**Background**

A supplier of take-out robots for injection moulding machines needs grippers that lift warm, freshly moulded parts. The product is a pair of three-layer bellows vacuum suction cups on spring holders. One version takes its hose at the side and can pass vacuum on to the next gripper. The other takes its hose from above. Both bolt to the robot's tool frame.

**Goals**

- Each cup lifts 1 kg straight up from a smooth, airtight, level face at 5 m/s², with a safety factor of 2, on 60 kPa of vacuum.
- The cup draws the part up by at least 15 mm and accepts faces 10° out of level.
- The holder yields 15 mm in the side-hose version and 8 mm in the top-hose version. Over that travel it presses on the part with no more than 5 N.
- Hose connections keep their direction within 5°.
- A worn cup is changed by hand on the robot. A hose connection can be changed without freeing the holder's moving part.

**Constraints**

- Volume: 20,000 of each version a year.
- Size: each gripper fits a cylinder 45 mm across and 110 mm high, hoses excluded.
- Mass: 125 g at most for the pair.
- Mounting: a plain hole of 12.2 to 12.5 mm in a bracket 3 to 9 mm thick.
- Hose: 4 mm bore, 6 mm outside.
- Handling: 100 N along the holder's moving part or along a hose connection does no damage.
- Parts touch the cup at up to 150 °C.
- Duty: one pick every 20 seconds, day and night, for two years.
- The maker is a vacuum fittings shop. It assembles by hand with ordinary spanners, and will make one cup tool for both versions.

**Design reasoning**

**What the lift and the duty ask**

A 1 kg part lifted at 5 m/s² with a factor of 2 asks 1 × (9.81 + 5) × 2 = 30 N. At 60 kPa that needs a working bore of 25 mm. Two years at one pick every 20 seconds is about 3.2 million strokes, so the spring is a fatigue part. The 100 N handling load is larger than any lifting load, so it sizes the stops and threads.

**Cup diameter**

A bellows pulls with roughly the mean bore of its folds. A 40 mm cup with 23 mm waists and 1.2 mm walls has a mean bore of (40 + 23)/2 − 2.4 = 29.1 mm, and holds 40 N. A 32 mm cup with folds as deep, and so 15 mm waists, would have 21.1 mm and hold 21 N, which is too little. So the cup is 40 mm across, inside the 45 mm limit.

The cup is silicone, which bears hot mouldings. It stands 43 mm high. A rim under its neck lands on the stacked waists after 18 mm and ends the collapse. Four notches in the rim let air out of the fold around it.

**Air through the moving stem**

Vacuum could enter at the fixed bushing, but then a seal would slide at every pick. Instead the hoses connect to the moving part and flex with it. No seal slides.

In the side version, air rises from the cup into a cross hole in a 12 mm hexagon block and leaves through two opposed barbs. The barbs reach 4 mm in from each flat, so their ends stand 4 mm apart, clear of the 3 mm air bore. A 10 mm block would leave 2 mm and cover part of that bore. In the top version one passage runs up through block, stem and barb. The narrowest bores are 2.5 mm.

**A stem that cannot spin**

A round stem would need a key to hold the side hoses in line. A 6 mm hexagon in a 6.1 mm hexagonal bore does the same with no extra piece, and turns only about 1.7° either way. The play is given to the broached bore, so the side stem can keep the size of drawn bar.

Stem and block are separate, joined by an M5 × 0.5 thread with thread locker, which also seals. In one piece, the stem's flats would have to be milled beside the larger block. The top stem also has a head at its other end, so its bushing could never be put on.

**Two ways to stop the outward travel**

The side stem is solid and ends in an M5 stud. A bought DIN 985 lock nut sits on the stem's shoulder and lands on the bushing.

The top stem must carry an M5 port in its end. In a 6 mm hexagon that leaves 0.5 mm of wall. A 7.9 mm head leaves 1.45 mm, and also serves as the stop, hanging on the floor of an 8 mm counterbore in the bushing. The stop face is 12 mm², so 100 N gives 8 MPa. The head stands 0.2 mm proud of the bushing, so the sealing washer is never part of the stop. The barb comes off and the stem stays captive.

**One spring at two fitted lengths**

Both versions use the same coil: 0.56 mm stainless wire, 9.5 mm outside, six active turns, 30 mm free. With a shear modulus of 70 GPa its rate is 0.2 N/mm. It is fitted at 24 mm in the side version and 17 mm in the top one, so the preloads are 1.2 and 2.6 N. After 15 and 8 mm of travel both are 21 mm short of free length, and press with 4.2 N.

Five turns would raise that to 5.1 N, over the limit, and the stress from about 595 to 710 MPa. The model has six. A seventh would give 3.6 N and about 510 MPa, and close at about 5.6 mm.

An 8 mm collar on the block and a matching hub under the bushing's flange centre the coil. They meet after 17.3 and 10.3 mm, when the spring is 6.7 mm long. Its closed length is about 5 mm, so the coils never take the blow.

**Holding the bracket**

The bushing is threaded M12 × 1 to pass the 12.2 mm hole. Its own 16 mm hexagonal flange sits below the bracket and a 3.5 mm nut above. On a 9 mm bracket the nut ends 15 mm up a 16 mm bushing, just below the end chamfer. On a 3 mm bracket it sits just above the thread's lower end.

The hub lengthens the guide inside the spring, adding no height. The side stem is guided over 18.7 mm. The top stem's hexagon is guided over about 11.7 mm when it hangs, helped by its head in the counterbore.

**Materials and making**

The turned pieces are free-cutting brass C360, nickel plated. The mass limit leaves room for brass, which turns and threads cleanly. At this volume the blocks, bushings, nuts and barbs come from hexagon bar, so their spanner flats need no milling. The side stem is drawn bar threaded at both ends. The top stem is cold-headed in C260, because its head is wider than its hexagon.

The cup is pressed in a split cavity round one core and blown off it. The core forms the whole sealing face, so no flash crosses it. One tool serves both versions.

Lock nuts and red fibre washers are bought. Each washer is eased over its barb's thread into an undercut, where it stays captive.

**Assembly and service**

1. Fit the washers to the barbs, and drop the greased top stem through its bushing.
2. Screw the side stem and side barbs into their block.
3. Put the springs on. Slide the side bushing over its stem and run the lock nut down to the shoulder.
4. Press the top stem and bushing onto their spring, and screw the stem in by turning the flange. Fit the top barb.
5. Add the mounting nuts, then push the cups on.

There is no wiring. The 4 × 6 hoses need slack for the stroke. On the last gripper of a chain, the spare side barb is capped. A cup is changed by pulling it off its spigot.

**Check against the brief**

- Lift, 30 N: met, 40 N by calculation. The cup should pull off its spigot at about 80 N, an estimate to be tested.
- Draw-up, 15 mm: the folds have 18 mm of room; that they close fully under 1 kg is to be tested.
- Tilt, 10°: to be tested. It takes 40 × tan 10° = 7 mm across the lip, within the 18 mm of collapse.
- Travel, 15 and 8 mm: met, 17.3 and 10.3 mm to the stops.
- Force on the part, 5 N: to be tested. The sum is 4.6 N at the end of working travel (4.2 N of spring and about 0.4 N of moving weight), which leaves 0.4 N for friction, hose drag and the spring's tolerance. A usual 10 per cent on the spring takes it all, so the seventh turn is needed before release.
- Hose direction, 5°: met when new, 1.7°. Wear that opens the play from 0.1 to 0.28 mm would reach 5°, so the duty test must measure it.
- Barb changes: met, the lock nut or head still holds the stem. Cup changes by hand: to be tested, at the estimated 80 N.
- Size: met, 40 mm across and 97.6 mm high at most.
- Mass, 125 g: met, estimated at 112 g.
- Bracket and hose: met, a 12 mm thread in 12.2 mm, nut room for 3 to 9 mm, and 5 mm crests in a 4 mm bore.
- Handling, 100 N: met at the stops, where the outward ones see about 8 MPa and the inward one about 10 MPa; even soft brass bears 75 MPa. A pull along a barb puts 13 MPa on its thread's root, 7.8 mm². On a side barb it also bends the side stem: 100 N × 25.8 mm gives about 115 MPa in the hexagon at the bushing's mouth. That case, with the tightened foot, is to be tested. The stems' temper must be set first, as 1 N m alone puts about 100 MPa in the top one's foot.
- Hot parts, 150 °C: to be tested. The silicone bears 200 °C, but the lock nut's nylon ring and the fibre washers need a soak test. Above 120 °C the nut must be all-metal.
- Duty: to be tested. The long-stroke spring has an estimated fatigue margin of only 9 per cent, which the seventh turn must raise. Wear of the greased, plated guide is also untested.
- Volume, 20,000 of each: not shown. One tool must press 40,000 cups a year, so its cycle time and cavities have to be worked out.
- Ordinary spanners: met, flats of 6 to 17 mm.

Three more weak spots remain. The washer's sealing land can shrink to 0.35 mm under a flat of the barb; if it leaks on test, the hexagon must grow to 7 mm. The top stem's hollow foot is the weak point under side load: its shoulder should open at about 23 N at the lip. Long bellows also hold poorly on upright faces, so the rating is for lifting along the axis.

design.py (build123d, millimetres) builds the pieces and their assembly, and ends with product, the parts list, where each made piece names the folder of its shop programs. Its other words: bodies: what moves as one, the first standing still; joins: how the copies of a body hold; joints: a tree, each at 0 in the pose drawn; stops: copies that meet at the end of a range; springs: their two ends; order: each copy with the way it comes from, and how far; show: about six seconds of the product at work; flexes: a piece that bends as the hinge; part_of: the larger machine; yearly: how many are made in a year; spec: the ratings, loads, sizes and flows of such a product; tools: tool points with their payload.

FILE: design.py
"""Two sprung vacuum grippers with three-layer bellows cups: one with side ports, one with a top port."""
import math

from build123d import *


# Bellows cup: silicone, 50 Shore A
CUP_D = 40  # lip and both bulges
CUP_H = 43
WAIST_D = 23
BULGE_Z = (12, 26)
WAIST_Z = (5.5, 18)
BULGE_R = 2
WAIST_R = 0.8
LIP_R = 0.4
FOLD_WALL = 1.2
NECK_D = 20
ROOT_Z = 34.5  # where the shoulder's blend meets the neck
ROOT_R = 3
BEAD_R = 1.2  # the neck's top bead, and the edge under its groove
BEAD_PITCH = 4.4
GROOVE_D = 18
GROOVE_R = 0.9
APERTURE_D = 8  # mounting aperture
POCKET_D = 11  # grips the spigot's bead
ROOF_Z = 30.5  # underside of the neck
RIM_D = (18, 27)  # stop rim under the neck, inside and outside: its flat face lands on the upper waist's crest
RIM_Z = 26
RIM_ROOT_Z = 28.5  # where the rim blends into the shoulder's wall
NOTCHES = 4  # air ways through the rim
NOTCH_W = 3
NOTCH_H = 2.2
CUP_EDGE_R = 0.5

# Threads, ISO 261: drawn plain at the major diameter
M5, M5_PITCH, M5_DRILL = 5, 0.8, 4.2
M5_CHAMFER = 0.6
M5_SINK_D = 5.2
M5_ENGAGED = 4  # a barb's stud in its port
FINE_PITCH, FINE_DRILL = 0.5, 4.5  # M5x0.5 joins each stem to its block
FINE_CHAMFER = 0.4
M12, M12_PITCH = 12, 1
M12_CHAMFER = 0.7

# Blocks
BLOCK_AF = 12
BLOCK_H = 9
BLOCK_FACE_D = 13
SEAT_D = 8  # centres the spring, takes the stem's foot, and ends the stroke
SEAT_H = 4  # one height for both blocks
SEAT_Z = BLOCK_H + SEAT_H
SEAT_EDGE = 0.2
EDGE = 0.3
SPIGOT_D = 9  # stretches the cup's aperture by an eighth, which seals it
SPIGOT_L = 9
SHANK_L = 5
CATCH_D = 11.5  # the bead that holds the cup
CATCH_LAND = 1
NOSE_D = 7
AIR_D = 3
PORT_Z = BLOCK_H / 2
SOCKET_THREAD_L = 6.8
SOCKET_DRILL_L = 7.6

# Stems
ROD_AF = 6  # the size of drawn hexagon bar
ROD_FACE_D = 6.4
FOOT_L = 6  # the threaded end in the block; it stays above the side ports
FOOT_RELIEF_D = 4.3
STEM_RELIEF_L = 1
STUD_L = 5.6  # the side stem's M5 end: its full thread passes the lock nut's nylon ring
STUD_END_R = 4
STUD_END_H = STUD_END_R - math.sqrt(STUD_END_R**2 - (M5 / 2) ** 2)
STUD_RELIEF_D = 3.8
HEAD_BORE_D = 8  # the top stem's head runs in this counterbore of its bushing, and hangs on its floor
HEAD_BORE_L = 6
HEAD_PLAY = 0.1
HEAD_D = HEAD_BORE_D - HEAD_PLAY
HEAD_PROUD = 0.2  # keeps the sealing washer off the bushing
HEAD_H = HEAD_BORE_L + HEAD_PROUD
HEAD_EDGE = 0.2
HEAD_RELIEF_D = 5.9
TOP_THREAD_L = 5.2  # the port's thread lies wholly in the head
TOP_DRILL_L = 6.5
STEM_BORE = 2.5

# Bushings and mounting nut: M12x1, for a bracket with a 12.2 hole
BUSH_L = 16
FLANGE_AF = 16
FLANGE_H = 2.5
FLANGE_FACE_D = 17.4
RELIEF_D = 10.5
RELIEF_L = 2.5
HUB_H = 2.7  # under the flange: centres the spring, and meets the seat before the coils close
GUIDE_PLAY = 0.1  # given to the broach, so that the stems keep the bar's size
GUIDE_AF = ROD_AF + GUIDE_PLAY
GUIDE_SINK_D = 6.7  # lead-in for the stem
GUIDE_CLOCK = 15  # the bore's hexagon against the flange's
NUT_AF = 17
NUT_H = 3.5
NUT_FACE_D = 16.6
NUT_SINK_D = 12.6
BRACKET_T = 6  # gap between flange and nut

# Hose barb, for 4 x 6 hose, and its washer
BARB_AF = 6
BARB_HEX_H = 2.5
BARB_FACE_D = 6.6
BARB_NECK_D = 4.4
BARB_NECK_L = 2
CRESTS = 2
CREST_D = 5
CREST_PITCH = 3
CREST_LAND = 0.6
BARB_TIP_D = 3.8
BARB_BORE = 2.5
BARB_MOUTH_D = 2.9
BARB_H = BARB_HEX_H + BARB_NECK_L + CRESTS * CREST_PITCH
WASHER_D = 8
WASHER_BORE = 4.8  # eased over the barb's thread, it stays captive in the undercut
WASHER_T = 1
WASHER_SQUEEZE = 0.1
WASHER_FITTED = WASHER_T - WASHER_SQUEEZE  # the fibre is crushed by a tenth as the barb is tightened
UNDERCUT_D = 4.3  # centres the washer
UNDERCUT_L = WASHER_T
BARB_STUD_L = WASHER_FITTED + M5_ENGAGED

# Lock nut, DIN 985 M5: drawn as one solid with its nylon ring
LOCK_AF = 8
LOCK_H = 5
LOCK_HEX_H = 3.2
LOCK_CROWN_D = 7.6
LOCK_CROWN_R = 1
LOCK_MOUTH_D = 5.4
LOCK_MOUTH_L = 0.5

# Springs: one right-handed coil of 0.2 N/mm, fitted at two lengths, with 1.2 N and 2.6 N; the wire bears 660 MPa at the stop
WIRE_D = 0.56
SPRING_D = 9.5
ACTIVE_COILS = 6  # rounded up to whole turns, for the long stroke's fatigue life
SPRING_FREE_L = 30
SIDE_SPRING_L = 24
TOP_SPRING_L = 17

# Travel
SIDE_STROKE = SIDE_SPRING_L - SEAT_H - HUB_H
TOP_STROKE = TOP_SPRING_L - SEAT_H - HUB_H
SIDE_WORK = 15  # the part of the stroke that the robot uses
TOP_WORK = 8
COLLAPSE = RIM_Z - len(WAIST_Z) * 2 * (WAIST_R + FOLD_WALL)  # until the rim lands on the stacked waists
LIP_TILT = 15

# Places
SPACING = 45
SIDE_X, TOP_X = -SPACING / 2, SPACING / 2
STEM_Z = CUP_H + SEAT_Z
SIDE_ROD_L = SIDE_SPRING_L - SEAT_H + BUSH_L  # from the block's seat to the lock nut
TOP_ROD_L = TOP_SPRING_L - SEAT_H + BUSH_L + HEAD_PROUD  # from the block's seat to the sealing washer
HEAD_Z = TOP_ROD_L - HEAD_H
SPRING_Z = CUP_H + BLOCK_H
SIDE_FLANGE_Z = SPRING_Z + SIDE_SPRING_L
TOP_FLANGE_Z = SPRING_Z + TOP_SPRING_L
SIDE_TURN, TOP_TURN = -60, 30
SIDE_STEM_TURN, TOP_STEM_TURN = -30, 30  # a stem's hexagon stands as its thread tightens
SIDE_NUT_TURN, TOP_NUT_TURN = 30, 45
SIDE_SPRING_TURN, TOP_SPRING_TURN = -120, -30
LOCK_TURN = 0
TOP_BARB_TURN = -15
PORTS = [Location((0, way * BLOCK_AF / 2, PORT_Z), (-way * 90, 0, 0)) for way in (1, -1)]  # on two opposed flats of the side block

UP = (Align.CENTER, Align.CENTER, Align.MIN)
DOWN = (Align.CENTER, Align.CENTER, Align.MAX)


def blended(arcs):
    """Edges along a row of arcs (r, z, radius), joined by their tangents. A positive radius turns left; 0 is a plain corner."""
    spans = []
    for (r0, z0, a), (r1, z1, b) in zip(arcs, arcs[1:]):
        way = math.atan2(z1 - z0, r1 - r0) - math.asin((b - a) / math.hypot(r1 - r0, z1 - z0))
        out = Vector(math.sin(way), -math.cos(way))
        spans.append((Vector(r0, z0) + out * a, Vector(r1, z1) + out * b))
    with BuildLine(mode=Mode.PRIVATE) as line:
        for k, (start, end) in enumerate(spans):
            Line(start, end)
            if arcs[k + 1][2]:
                TangentArc(end, spans[k + 1][0], tangent=end - start)
    return line.edges()


def turned(outline):
    """The half section between the axis and these (diameter, z) corners."""
    with BuildSketch(Plane.XZ, mode=Mode.PRIVATE) as section:
        Polygon((0, outline[0][1]), *[(d / 2, z) for d, z in outline], (0, outline[-1][1]), align=None)
    return section.sketch


def hexagon(across_flats, z=0, turn=0):
    """A hexagon at height z, with two flats square to y before it is turned."""
    with BuildSketch(Plane.XY.offset(z), mode=Mode.PRIVATE) as section:
        RegularPolygon(across_flats / 2, 6, major_radius=False, rotation=turn)
    return section.sketch


def corners_off(across_flats, height, face_d, angle=45):
    """Outline that chamfers a hexagon's corners, down to face_d at both ends."""
    clear_d = 1.2 * across_flats
    rise = (clear_d - face_d) / 2 * math.tan(math.radians(angle))
    return [(face_d, 0), (clear_d, rise), (clear_d, height - rise), (face_d, height)]


def underside(z):
    """Where a hole enters from below."""
    return Plane((0, 0, z), z_dir=(0, 0, -1))


def cup_folds():
    """Arcs of the waists and bulges, outside, from the bottom up."""
    folds = []
    for waist_z, bulge_z in zip(WAIST_Z, BULGE_Z):
        folds += [(WAIST_D / 2 + WAIST_R, waist_z, -WAIST_R), (CUP_D / 2 - BULGE_R, bulge_z, BULGE_R)]
    return folds


def cup_outside():
    """Arcs of the cup's skin, from the lip up to the top face."""
    lip = (CUP_D / 2 - LIP_R, LIP_R, LIP_R)
    root = (NECK_D / 2 + ROOT_R, ROOT_Z, -ROOT_R)
    bead_z = CUP_H - BEAD_R
    edge = (NECK_D / 2 - BEAD_R, bead_z - BEAD_PITCH, BEAD_R)
    groove = (GROOVE_D / 2 + GROOVE_R, bead_z - BEAD_PITCH / 2, -GROOVE_R)
    bead = (NECK_D / 2 - BEAD_R, bead_z, BEAD_R)
    return [lip, *cup_folds(), root, edge, groove, bead]


def cup_inside():
    """Arcs of the cup's hollow, from the top face down: stepped bore, stop rim, and folds of one even wall."""
    e, catch_z = CUP_EDGE_R, CUP_H - SHANK_L
    bore = [(APERTURE_D / 2 + e, CUP_H - e, e), (APERTURE_D / 2, catch_z, 0), (POCKET_D / 2, catch_z, 0), (POCKET_D / 2 + e, ROOF_Z + e, e)]
    inner, outer = RIM_D[0] / 2, RIM_D[1] / 2
    rim = [(inner - e, ROOF_Z - e, -e), (inner + e, RIM_Z + e, e), (outer - e, RIM_Z + e, e), (outer + e, RIM_ROOT_Z, -e)]
    return [*bore, *rim, *[(r, z, FOLD_WALL - radius) for r, z, radius in reversed(cup_folds())]]


def make_bellows_cup():
    top = (NECK_D / 4 + APERTURE_D / 4, CUP_H, 0)
    with BuildPart() as cup:
        with BuildSketch(Plane.XZ):
            with BuildLine():
                add(blended([top, *cup_inside(), *cup_outside(), top]))
            make_face()
        revolve(axis=Axis.Z)
        with BuildSketch(*[Plane.XZ.rotated((0, 0, k * 360 / NOTCHES)) for k in range(NOTCHES)]):
            with Locations((0, RIM_Z)):
                SlotOverall(2 * NOTCH_H, NOTCH_W, rotation=90)
        extrude(amount=RIM_D[1] / 2 + CUP_EDGE_R, mode=Mode.SUBTRACT)
    return cup.part


def spigot_outline():
    """From the spigot's nose up to the block."""
    return [(NOSE_D, -SPIGOT_L), (CATCH_D, -SHANK_L - CATCH_LAND), (CATCH_D, -SHANK_L), (SPIGOT_D, -SHANK_L), (SPIGOT_D, 0)]


def seat_outline():
    """From the block up to the seat's top."""
    return [(SEAT_D, BLOCK_H), (SEAT_D, SEAT_Z - SEAT_EDGE), (SEAT_D - 2 * SEAT_EDGE, SEAT_Z)]


def block_blank():
    """Spigot, hexagon and spring seat, with the air bore and the stem's tapped socket; the hexagon stands on z = 0."""
    outline = [*spigot_outline(), *corners_off(BLOCK_AF, BLOCK_H, BLOCK_FACE_D), *seat_outline()]
    with BuildPart(mode=Mode.PRIVATE) as block:
        extrude(hexagon(BLOCK_AF, -SPIGOT_L), amount=SPIGOT_L + SEAT_Z)
        revolve(turned(outline), axis=Axis.Z, mode=Mode.INTERSECT)
        with Locations(underside(-SPIGOT_L)):
            CounterSinkHole(AIR_D / 2, AIR_D / 2 + EDGE, SPIGOT_L + SEAT_Z, 90)
        with Locations((0, 0, SEAT_Z)):
            Hole(FINE_DRILL / 2, SOCKET_DRILL_L)
            CounterSinkHole(M5 / 2, M5_SINK_D / 2, SOCKET_THREAD_L, 90)
    return block.part


def make_side_block():
    """Air rises through the spigot into the tapped cross hole, between the two barbs' ends; the solid stem plugs the socket."""
    with BuildPart() as block:
        add(block_blank())
        with Locations(*PORTS):
            CounterSinkHole(M5 / 2, M5_SINK_D / 2, BLOCK_AF, 90)
    return block.part


def make_top_block():
    """Air rises through the spigot into the hollow stem."""
    with BuildPart() as block:
        add(block_blank())
    return block.part


def foot_outline():
    """A stem's M5x0.5 end, from its tip up to the shoulder."""
    return [(M5 - 2 * FINE_CHAMFER, -FOOT_L), (M5, FINE_CHAMFER - FOOT_L), (M5, -STEM_RELIEF_L), (FOOT_RELIEF_D, -STEM_RELIEF_L), (FOOT_RELIEF_D, 0)]


def stud_outline():
    """The side stem's M5 end, from the upper shoulder to the edge of its rounded tip."""
    start = SIDE_ROD_L + STEM_RELIEF_L
    return [(STUD_RELIEF_D, SIDE_ROD_L), (STUD_RELIEF_D, start), (M5, start), (M5, SIDE_ROD_L + STUD_L - STUD_END_H)]


def head_outline():
    """The top stem's head, from its stop face up to its sealing face."""
    face_d = HEAD_D - 2 * HEAD_EDGE
    return [(face_d, HEAD_Z), (HEAD_D, HEAD_Z + HEAD_EDGE), (HEAD_D, TOP_ROD_L - HEAD_EDGE), (face_d, TOP_ROD_L)]


def make_side_stem():
    """Hexagon bar, threaded at both ends; its lower shoulder stands on z = 0."""
    stud = stud_outline()
    edge = Vector(M5 / 2, stud[-1][1])
    tip = Vector(0, SIDE_ROD_L + STUD_L)
    with BuildPart() as stem:
        extrude(hexagon(ROD_AF, -FOOT_L), amount=FOOT_L + tip.Y)
        revolve(turned([*foot_outline(), *corners_off(ROD_AF, SIDE_ROD_L, ROD_FACE_D), *stud]), axis=Axis.Z, mode=Mode.INTERSECT)
        with BuildSketch(Plane.XZ):
            with BuildLine():
                RadiusArc(tip, edge, STUD_END_R)
                Polyline(edge, (0, edge.Y), tip)
            make_face()
        revolve(axis=Axis.Z)
    return stem.part


def make_top_stem():
    """Hollow; its lower shoulder stands on z = 0. The head is the stop, carries the load, and holds the M5 port and the seal's seat."""
    relief_z = HEAD_Z - STEM_RELIEF_L
    shank = corners_off(ROD_AF, HEAD_Z, ROD_FACE_D)[:2]
    with BuildPart() as stem:
        extrude(hexagon(ROD_AF, -FOOT_L), amount=FOOT_L + relief_z)
        revolve(turned([*foot_outline(), *shank, (shank[-1][0], relief_z)]), axis=Axis.Z, mode=Mode.INTERSECT)
        revolve(turned([(HEAD_RELIEF_D, relief_z), (HEAD_RELIEF_D, HEAD_Z), *head_outline()]), axis=Axis.Z)
        with Locations((0, 0, TOP_ROD_L)):
            Hole(STEM_BORE / 2, FOOT_L + TOP_ROD_L)
            Hole(M5_DRILL / 2, TOP_DRILL_L)
            CounterSinkHole(M5 / 2, M5_SINK_D / 2, TOP_THREAD_L, 90)
    return stem.part


def hub_outline():
    """From the hub's end up to the flange."""
    return [(SEAT_D - 2 * SEAT_EDGE, -HUB_H), (SEAT_D, SEAT_EDGE - HUB_H), (SEAT_D, 0)]


def flange_outline():
    return corners_off(FLANGE_AF, FLANGE_H, FLANGE_FACE_D, 30)


def bushing_outline():
    """From the flange's top up to the thread's end."""
    start = FLANGE_H + RELIEF_L
    return [(RELIEF_D, FLANGE_H), (RELIEF_D, start - (M12 - RELIEF_D) / 2), (M12, start), (M12, BUSH_L - M12_CHAMFER), (M12 - 2 * M12_CHAMFER, BUSH_L)]


def bushing_blank():
    """The lower hexagon is the bushing's own flange, on z = 0; the bracket is clamped between it and the nut."""
    with BuildPart(mode=Mode.PRIVATE) as bushing:
        extrude(hexagon(FLANGE_AF, -HUB_H), amount=HUB_H + BUSH_L)
        revolve(turned([*hub_outline(), *flange_outline(), *bushing_outline()]), axis=Axis.Z, mode=Mode.INTERSECT)
        with Locations(underside(-HUB_H)):
            CounterSinkHole(GUIDE_AF / 2 - EDGE, GUIDE_SINK_D / 2, HUB_H, 90)
        extrude(hexagon(GUIDE_AF, -HUB_H, GUIDE_CLOCK), amount=HUB_H + BUSH_L, mode=Mode.SUBTRACT)
    return bushing.part


def make_guide_bushing():
    """The side gripper's: the lock nut lands on its top."""
    with BuildPart() as bushing:
        add(bushing_blank())
    return bushing.part


def counterbore_outline():
    """The top bushing's counterbore, from its mouth down to its floor."""
    return [(HEAD_BORE_D + 2 * EDGE, BUSH_L), (HEAD_BORE_D, BUSH_L - EDGE), (HEAD_BORE_D, BUSH_L - HEAD_BORE_L)]


def make_top_bushing():
    """The same, counterbored for the top stem's head."""
    with BuildPart() as bushing:
        add(bushing_blank())
        revolve(turned(counterbore_outline()), axis=Axis.Z, mode=Mode.SUBTRACT)
    return bushing.part


def nut_outline():
    return corners_off(NUT_AF, NUT_H, NUT_FACE_D, 30)


def make_mounting_nut():
    with BuildPart() as nut:
        extrude(hexagon(NUT_AF), amount=NUT_H)
        revolve(turned(nut_outline()), axis=Axis.Z, mode=Mode.INTERSECT)
        with Locations((0, 0, NUT_H), underside(0)):
            CounterSinkHole(M12 / 2, NUT_SINK_D / 2, NUT_H, 90)
    return nut.part


def barb_stud_outline():
    """The barb's M5 end, from its tip up to the hexagon."""
    return [(M5 - 2 * M5_CHAMFER, -BARB_STUD_L), (M5, M5_CHAMFER - BARB_STUD_L), (M5, -UNDERCUT_L), (UNDERCUT_D, -UNDERCUT_L), (UNDERCUT_D, 0)]


def tail_outline():
    """The barb from its hexagon up to the tip."""
    back = (CREST_D - BARB_NECK_D) / 2
    outline = [(BARB_NECK_D, BARB_HEX_H)]
    for k in range(CRESTS):
        z = BARB_HEX_H + BARB_NECK_L + k * CREST_PITCH
        outline += [(BARB_NECK_D, z - back), (CREST_D, z), (CREST_D, z + CREST_LAND)]
    return [*outline, (BARB_TIP_D, BARB_H)]


def make_hose_barb():
    outline = [*barb_stud_outline(), *corners_off(BARB_AF, BARB_HEX_H, BARB_FACE_D), *tail_outline()]
    with BuildPart() as barb:
        extrude(hexagon(BARB_AF, -BARB_STUD_L), amount=BARB_STUD_L + BARB_H)
        revolve(turned(outline), axis=Axis.Z, mode=Mode.INTERSECT)
        with Locations((0, 0, BARB_H)):
            CounterSinkHole(BARB_BORE / 2, BARB_MOUTH_D / 2, BARB_STUD_L + BARB_H, 90)
    return barb.part


def make_sealing_washer():
    """At its free thickness: the port's face and the barb's hexagon each sink into it by half the squeeze."""
    with BuildPart() as washer:
        Cylinder(WASHER_D / 2, WASHER_T)
        Hole(WASHER_BORE / 2)
    return washer.part


def make_lock_nut():
    with BuildPart() as nut:
        extrude(hexagon(LOCK_AF), amount=LOCK_HEX_H)
        revolve(turned(corners_off(LOCK_AF, LOCK_HEX_H, LOCK_CROWN_D, 30)), axis=Axis.Z, mode=Mode.INTERSECT)
        Cylinder(LOCK_CROWN_D / 2, LOCK_H, align=UP)
        fillet(nut.edges().group_by(Axis.Z)[-1], LOCK_CROWN_R)
        with Locations((0, 0, LOCK_H)):
            CounterBoreHole(M5 / 2, LOCK_MOUTH_D / 2, LOCK_MOUTH_L)
    return nut.part


def coil(length):
    """A compression spring at its fitted length."""
    with BuildPart() as spring:
        Cylinder(SPRING_D / 2, length, align=UP)
        Hole(SPRING_D / 2 - WIRE_D)
    return spring.part


def make_long_spring():
    return coil(SIDE_SPRING_L)


def make_short_spring():
    return coil(TOP_SPRING_L)


if __name__ == "__main__":
    cup, nut = make_bellows_cup(), make_mounting_nut()
    barb, washer = make_hose_barb(), make_sealing_washer()
    side = Location((SIDE_X, 0, CUP_H), SIDE_TURN)
    ports = [*[side * port for port in PORTS], Location((TOP_X, 0, STEM_Z + TOP_ROD_L), TOP_BARB_TURN)]
    assembly = Compound(children=[
        Location((SIDE_X, 0, 0)) * cup,  # Bellows cup-1
        Location((TOP_X, 0, 0)) * cup,  # Bellows cup-2
        side * make_side_block(),  # Side block-1
        Location((TOP_X, 0, CUP_H), TOP_TURN) * make_top_block(),  # Top block-1
        Location((SIDE_X, 0, STEM_Z), SIDE_STEM_TURN) * make_side_stem(),  # Side stem-1
        Location((TOP_X, 0, STEM_Z), TOP_STEM_TURN) * make_top_stem(),  # Top stem-1
        Location((SIDE_X, 0, SPRING_Z), SIDE_SPRING_TURN) * make_long_spring(),  # Long spring-1
        Location((TOP_X, 0, SPRING_Z), TOP_SPRING_TURN) * make_short_spring(),  # Short spring-1
        Location((SIDE_X, 0, SIDE_FLANGE_Z), SIDE_STEM_TURN - GUIDE_CLOCK) * make_guide_bushing(),  # Guide bushing-1
        Location((TOP_X, 0, TOP_FLANGE_Z), TOP_STEM_TURN - GUIDE_CLOCK) * make_top_bushing(),  # Top bushing-1
        Location((SIDE_X, 0, SIDE_FLANGE_Z + FLANGE_H + BRACKET_T), SIDE_NUT_TURN) * nut,  # Mounting nut-1
        Location((TOP_X, 0, TOP_FLANGE_Z + FLANGE_H + BRACKET_T), TOP_NUT_TURN) * nut,  # Mounting nut-2
        Location((SIDE_X, 0, STEM_Z + SIDE_ROD_L), LOCK_TURN) * make_lock_nut(),  # Lock nut-1
        *[port * Location((0, 0, WASHER_FITTED / 2)) * washer for port in ports],  # Sealing washer
        *[port * Location((0, 0, WASHER_FITTED)) * barb for port in ports],  # Hose barb
    ])

PLATED_BRASS = {"material": "brass C360", "finish": "nickel"}
ABOVE, BELOW = [0, 0, 1], [0, 0, -1]
FAR_PORT = [-math.sin(math.radians(SIDE_TURN)), math.cos(math.radians(SIDE_TURN)), 0]
NEAR_PORT = [-v for v in FAR_PORT]
MOUTH = BLOCK_AF / 2 + BARB_H  # from the axis to just inside a side barb's tip
BELLOWS = {"type": "turn-slide", "axis": BELOW, "about": [1, 0, 0], "range": {"slide": [0, COLLAPSE], "turn": [-LIP_TILT, LIP_TILT]}}
VACUUM_BAR = 0.6
HOLD_D = (CUP_D + WAIST_D) / 2 - 2 * FOLD_WALL  # a bellows pulls with the mean bore of its folds
HOLD_N = round(VACUUM_BAR / 10 * math.pi / 4 * HOLD_D**2)  # 40 N, four times the payload's weight
HAND_N = 100  # a push on a stem, or a tug on a hose
PAYLOAD_KG = 1


def thread(male, d, pitch, start, end):
    return {"male": male, "d": d, "pitch": pitch, "from": start, "to": end}


SOCKET = thread(False, M5, FINE_PITCH, [0, 0, SEAT_Z], [0, 0, SEAT_Z - SOCKET_THREAD_L])
FOOT = thread(True, M5, FINE_PITCH, [0, 0, -STEM_RELIEF_L], [0, 0, -FOOT_L])
MOUNT = thread(True, M12, M12_PITCH, [0, 0, FLANGE_H + RELIEF_L], [0, 0, BUSH_L])


def captive_washer(n, way):
    """Washer n is put on its barb beforehand; way points from the port to the hose."""
    return {"group": f"barb {n}", "steps": [{"put": [f"Hose barb-{n}"]}, {"put": [f"Sealing washer-{n}"], "from": [-v for v in way], "travel": 10}]}


def air_way(x, mouth):
    """From the cup at x to a barb's mouth."""
    return {"of": "air", "bar": -VACUUM_BAR, "in": [x, 0, WAIST_Z[0]], "out": mouth, "bore": BARB_BORE}


# Nothing here is driven or wired: the robot moves the bracket, and its ejector, valve and vacuum switch serve the barbs through 4 x 6 hose.
# The second side barb feeds the next cup of a chain; on the last cup the user caps it.
product = {
    "name": "Three-layer bellows vacuum suction cups on spring holders",
    "yearly": 20000,
    "part_of": "tool frame of a take-out robot",
    "pieces": {
        "Bellows cup": {"folder": "bellows_cup", "material": "silicone", "finish": "#c4400e rubber"},
        "Side block": {"folder": "side_block", **PLATED_BRASS, "threads": [SOCKET, thread(False, M5, M5_PITCH, [0, BLOCK_AF / 2, PORT_Z], [0, -BLOCK_AF / 2, PORT_Z])]},
        "Top block": {"folder": "top_block", **PLATED_BRASS, "threads": [SOCKET]},
        "Side stem": {"folder": "side_stem", **PLATED_BRASS, "threads": [FOOT, thread(True, M5, M5_PITCH, [0, 0, SIDE_ROD_L + STEM_RELIEF_L], [0, 0, SIDE_ROD_L + STUD_L])]},
        "Top stem": {"folder": "top_stem", "material": "brass C260", "finish": "nickel",
                     "threads": [FOOT, thread(False, M5, M5_PITCH, [0, 0, TOP_ROD_L], [0, 0, TOP_ROD_L - TOP_THREAD_L])]},
        "Guide bushing": {"folder": "guide_bushing", **PLATED_BRASS, "threads": [MOUNT]},
        "Top bushing": {"folder": "top_bushing", **PLATED_BRASS, "threads": [MOUNT]},
        "Mounting nut": {"folder": "mounting_nut", **PLATED_BRASS, "threads": [thread(False, M12, M12_PITCH, [0, 0, 0], [0, 0, NUT_H])]},
        "Hose barb": {"folder": "hose_barb", **PLATED_BRASS, "threads": [thread(True, M5, M5_PITCH, [0, 0, -UNDERCUT_L], [0, 0, -BARB_STUD_L])]},
        "Long spring": {"folder": "long_spring", "material": "stainless steel 304", "finish": "stainless steel"},
        "Short spring": {"folder": "short_spring", "material": "stainless steel 304", "finish": "stainless steel"},
        "Lock nut": {"bought": "DIN 985 M5 nylon-insert lock nut", "material": "steel", "finish": "nickel", "grams": 1.2,
                     "threads": [thread(False, M5, M5_PITCH, [0, 0, 0], [0, 0, LOCK_H - LOCK_MOUTH_L])]},
        "Sealing washer": {"bought": "fibre sealing washer 4.8 x 8 x 1, red", "material": "fibre", "finish": "#d23c32 plastic", "grams": 0.04},
    },
    # In use the robot's bracket is clamped between each flange and its nut, and carries the gripper; the nut is loose until then.
    "bodies": {
        "lips": ["Bellows cup-1", "Bellows cup-2"],
        "side stem": ["Side block-1", "Side stem-1", "Lock nut-1", "Sealing washer-1", "Sealing washer-2", "Hose barb-1", "Hose barb-2", "Long spring-1"],
        "top stem": ["Top block-1", "Top stem-1", "Sealing washer-3", "Hose barb-3", "Short spring-1"],
        "side mount": ["Guide bushing-1", "Mounting nut-1"],
        "top mount": ["Top bushing-1", "Mounting nut-2"],
    },
    "joins": [
        ["Bellows cup-1", "Side block-1", "snap"],
        ["Bellows cup-2", "Top block-1", "snap"],
        ["Side stem-1", "Side block-1", "glue"],  # anaerobic thread locker, which also seals the socket
        ["Top stem-1", "Top block-1", "glue"],
        *[[f"Sealing washer-{n}", f"Hose barb-{n}", "snap"] for n in (1, 2, 3)],
    ],
    "joints": [
        {"name": "side bellows", "on": "lips", "moves": "side stem", "at": [SIDE_X, 0, WAIST_Z[0]], "flexes": "Bellows cup-1", **BELLOWS},
        {"name": "top bellows", "on": "lips", "moves": "top stem", "at": [TOP_X, 0, WAIST_Z[0]], "flexes": "Bellows cup-2", **BELLOWS},
        {"name": "side stroke", "type": "slide", "on": "side stem", "moves": "side mount", "at": [SIDE_X, 0, SIDE_FLANGE_Z], "axis": BELOW, "range": [0, SIDE_STROKE]},
        {"name": "top stroke", "type": "slide", "on": "top stem", "moves": "top mount", "at": [TOP_X, 0, TOP_FLANGE_Z], "axis": BELOW, "range": [0, TOP_STROKE]},
    ],
    "stops": [
        {"joint": "side stroke", "at": 0, "between": ["Lock nut-1", "Guide bushing-1"]},
        {"joint": "side stroke", "at": SIDE_STROKE, "between": ["Side block-1", "Guide bushing-1"]},
        {"joint": "top stroke", "at": 0, "between": ["Top stem-1", "Top bushing-1"]},
        {"joint": "top stroke", "at": TOP_STROKE, "between": ["Top block-1", "Top bushing-1"]},
    ],
    "springs": [
        {"copy": "Long spring-1", "from": ["side stem", [SIDE_X, 0, SPRING_Z]], "to": ["side mount", [SIDE_X, 0, SIDE_FLANGE_Z]]},
        {"copy": "Short spring-1", "from": ["top stem", [TOP_X, 0, SPRING_Z]], "to": ["top mount", [TOP_X, 0, TOP_FLANGE_Z]]},
    ],
    "tools": [{"on": "Bellows cup-1", "at": [SIDE_X, 0, 0], "payload_kg": PAYLOAD_KG}, {"on": "Bellows cup-2", "at": [TOP_X, 0, 0], "payload_kg": PAYLOAD_KG}],
    # The stems are greased, and take 1 N m in their blocks; the top one is turned by its bushing's flange, against the spring.
    # The lock nut is run down to the stem's shoulder, and seated with 0.5 N m over its running torque. Barbs take 0.5 N m.
    "order": [
        *[captive_washer(n, way) for n, way in enumerate((FAR_PORT, NEAR_PORT, ABOVE), 1)],
        {"group": "top guide", "steps": [{"put": ["Top bushing-1"]}, {"put": ["Top stem-1"], "from": ABOVE, "travel": 40}]},
        {"put": ["Side block-1", "Top block-1"]},
        {"put": ["Side stem-1"], "from": ABOVE, "travel": 10},
        {"put": ["@barb 1"], "from": FAR_PORT, "travel": 10},
        {"put": ["@barb 2"], "from": NEAR_PORT, "travel": 10},
        {"put": ["Long spring-1", "Short spring-1"], "from": ABOVE, "travel": 50},
        {"put": ["Guide bushing-1"], "from": ABOVE, "travel": 30},
        {"put": ["Lock nut-1"], "from": ABOVE, "travel": 10},
        {"put": ["@top guide"], "from": ABOVE, "travel": 40},
        {"put": ["@barb 3"], "from": ABOVE, "travel": 10},
        {"put": ["Mounting nut-1", "Mounting nut-2"], "from": ABOVE, "travel": 25},
        {"put": ["Bellows cup-1", "Bellows cup-2"], "from": BELOW, "travel": 15},
    ],
    "show": [
        {"move": {"side bellows.turn": 10, "top bellows.turn": 10}, "seconds": 1},
        {"move": {"side bellows.turn": 0, "top bellows.turn": 0}, "seconds": 0.7},
        {"move": {"side bellows.slide": 8, "top bellows.slide": 8}, "seconds": 0.9},
        {"move": {"side stroke": SIDE_WORK, "top stroke": TOP_WORK}, "seconds": 1.3},
        {"move": {"side stroke": 0, "top stroke": 0}, "seconds": 1.3},
        {"move": {"side bellows.slide": 0, "top bellows.slide": 0}, "seconds": 0.8},
    ],
    "spec": {
        "size": [SPACING + CUP_D, CUP_D, STEM_Z + SIDE_ROD_L + STUD_L],
        "grams": 112,
        "mates": [["Guide bushing-1", "M12x1"], ["Top bushing-1", "M12x1"]],
        "loads": [
            {"joint": "side stroke", "newtons": HAND_N},
            {"joint": "top stroke", "newtons": HAND_N},
            {"on": "Hose barb-1", "newtons": HAND_N, "way": FAR_PORT},
            {"on": "Hose barb-3", "newtons": HAND_N, "way": BELOW},
            {"on": "Side block-1", "newtons": HOLD_N, "way": BELOW},
            {"on": "Top block-1", "newtons": HOLD_N, "way": BELOW},
        ],
        "flows": [
            *[air_way(SIDE_X, [SIDE_X + MOUTH * x, MOUTH * y, CUP_H + PORT_Z]) for x, y, _ in (FAR_PORT, NEAR_PORT)],
            air_way(TOP_X, [TOP_X, 0, STEM_Z + TOP_ROD_L + BARB_H]),
        ],
    },
}
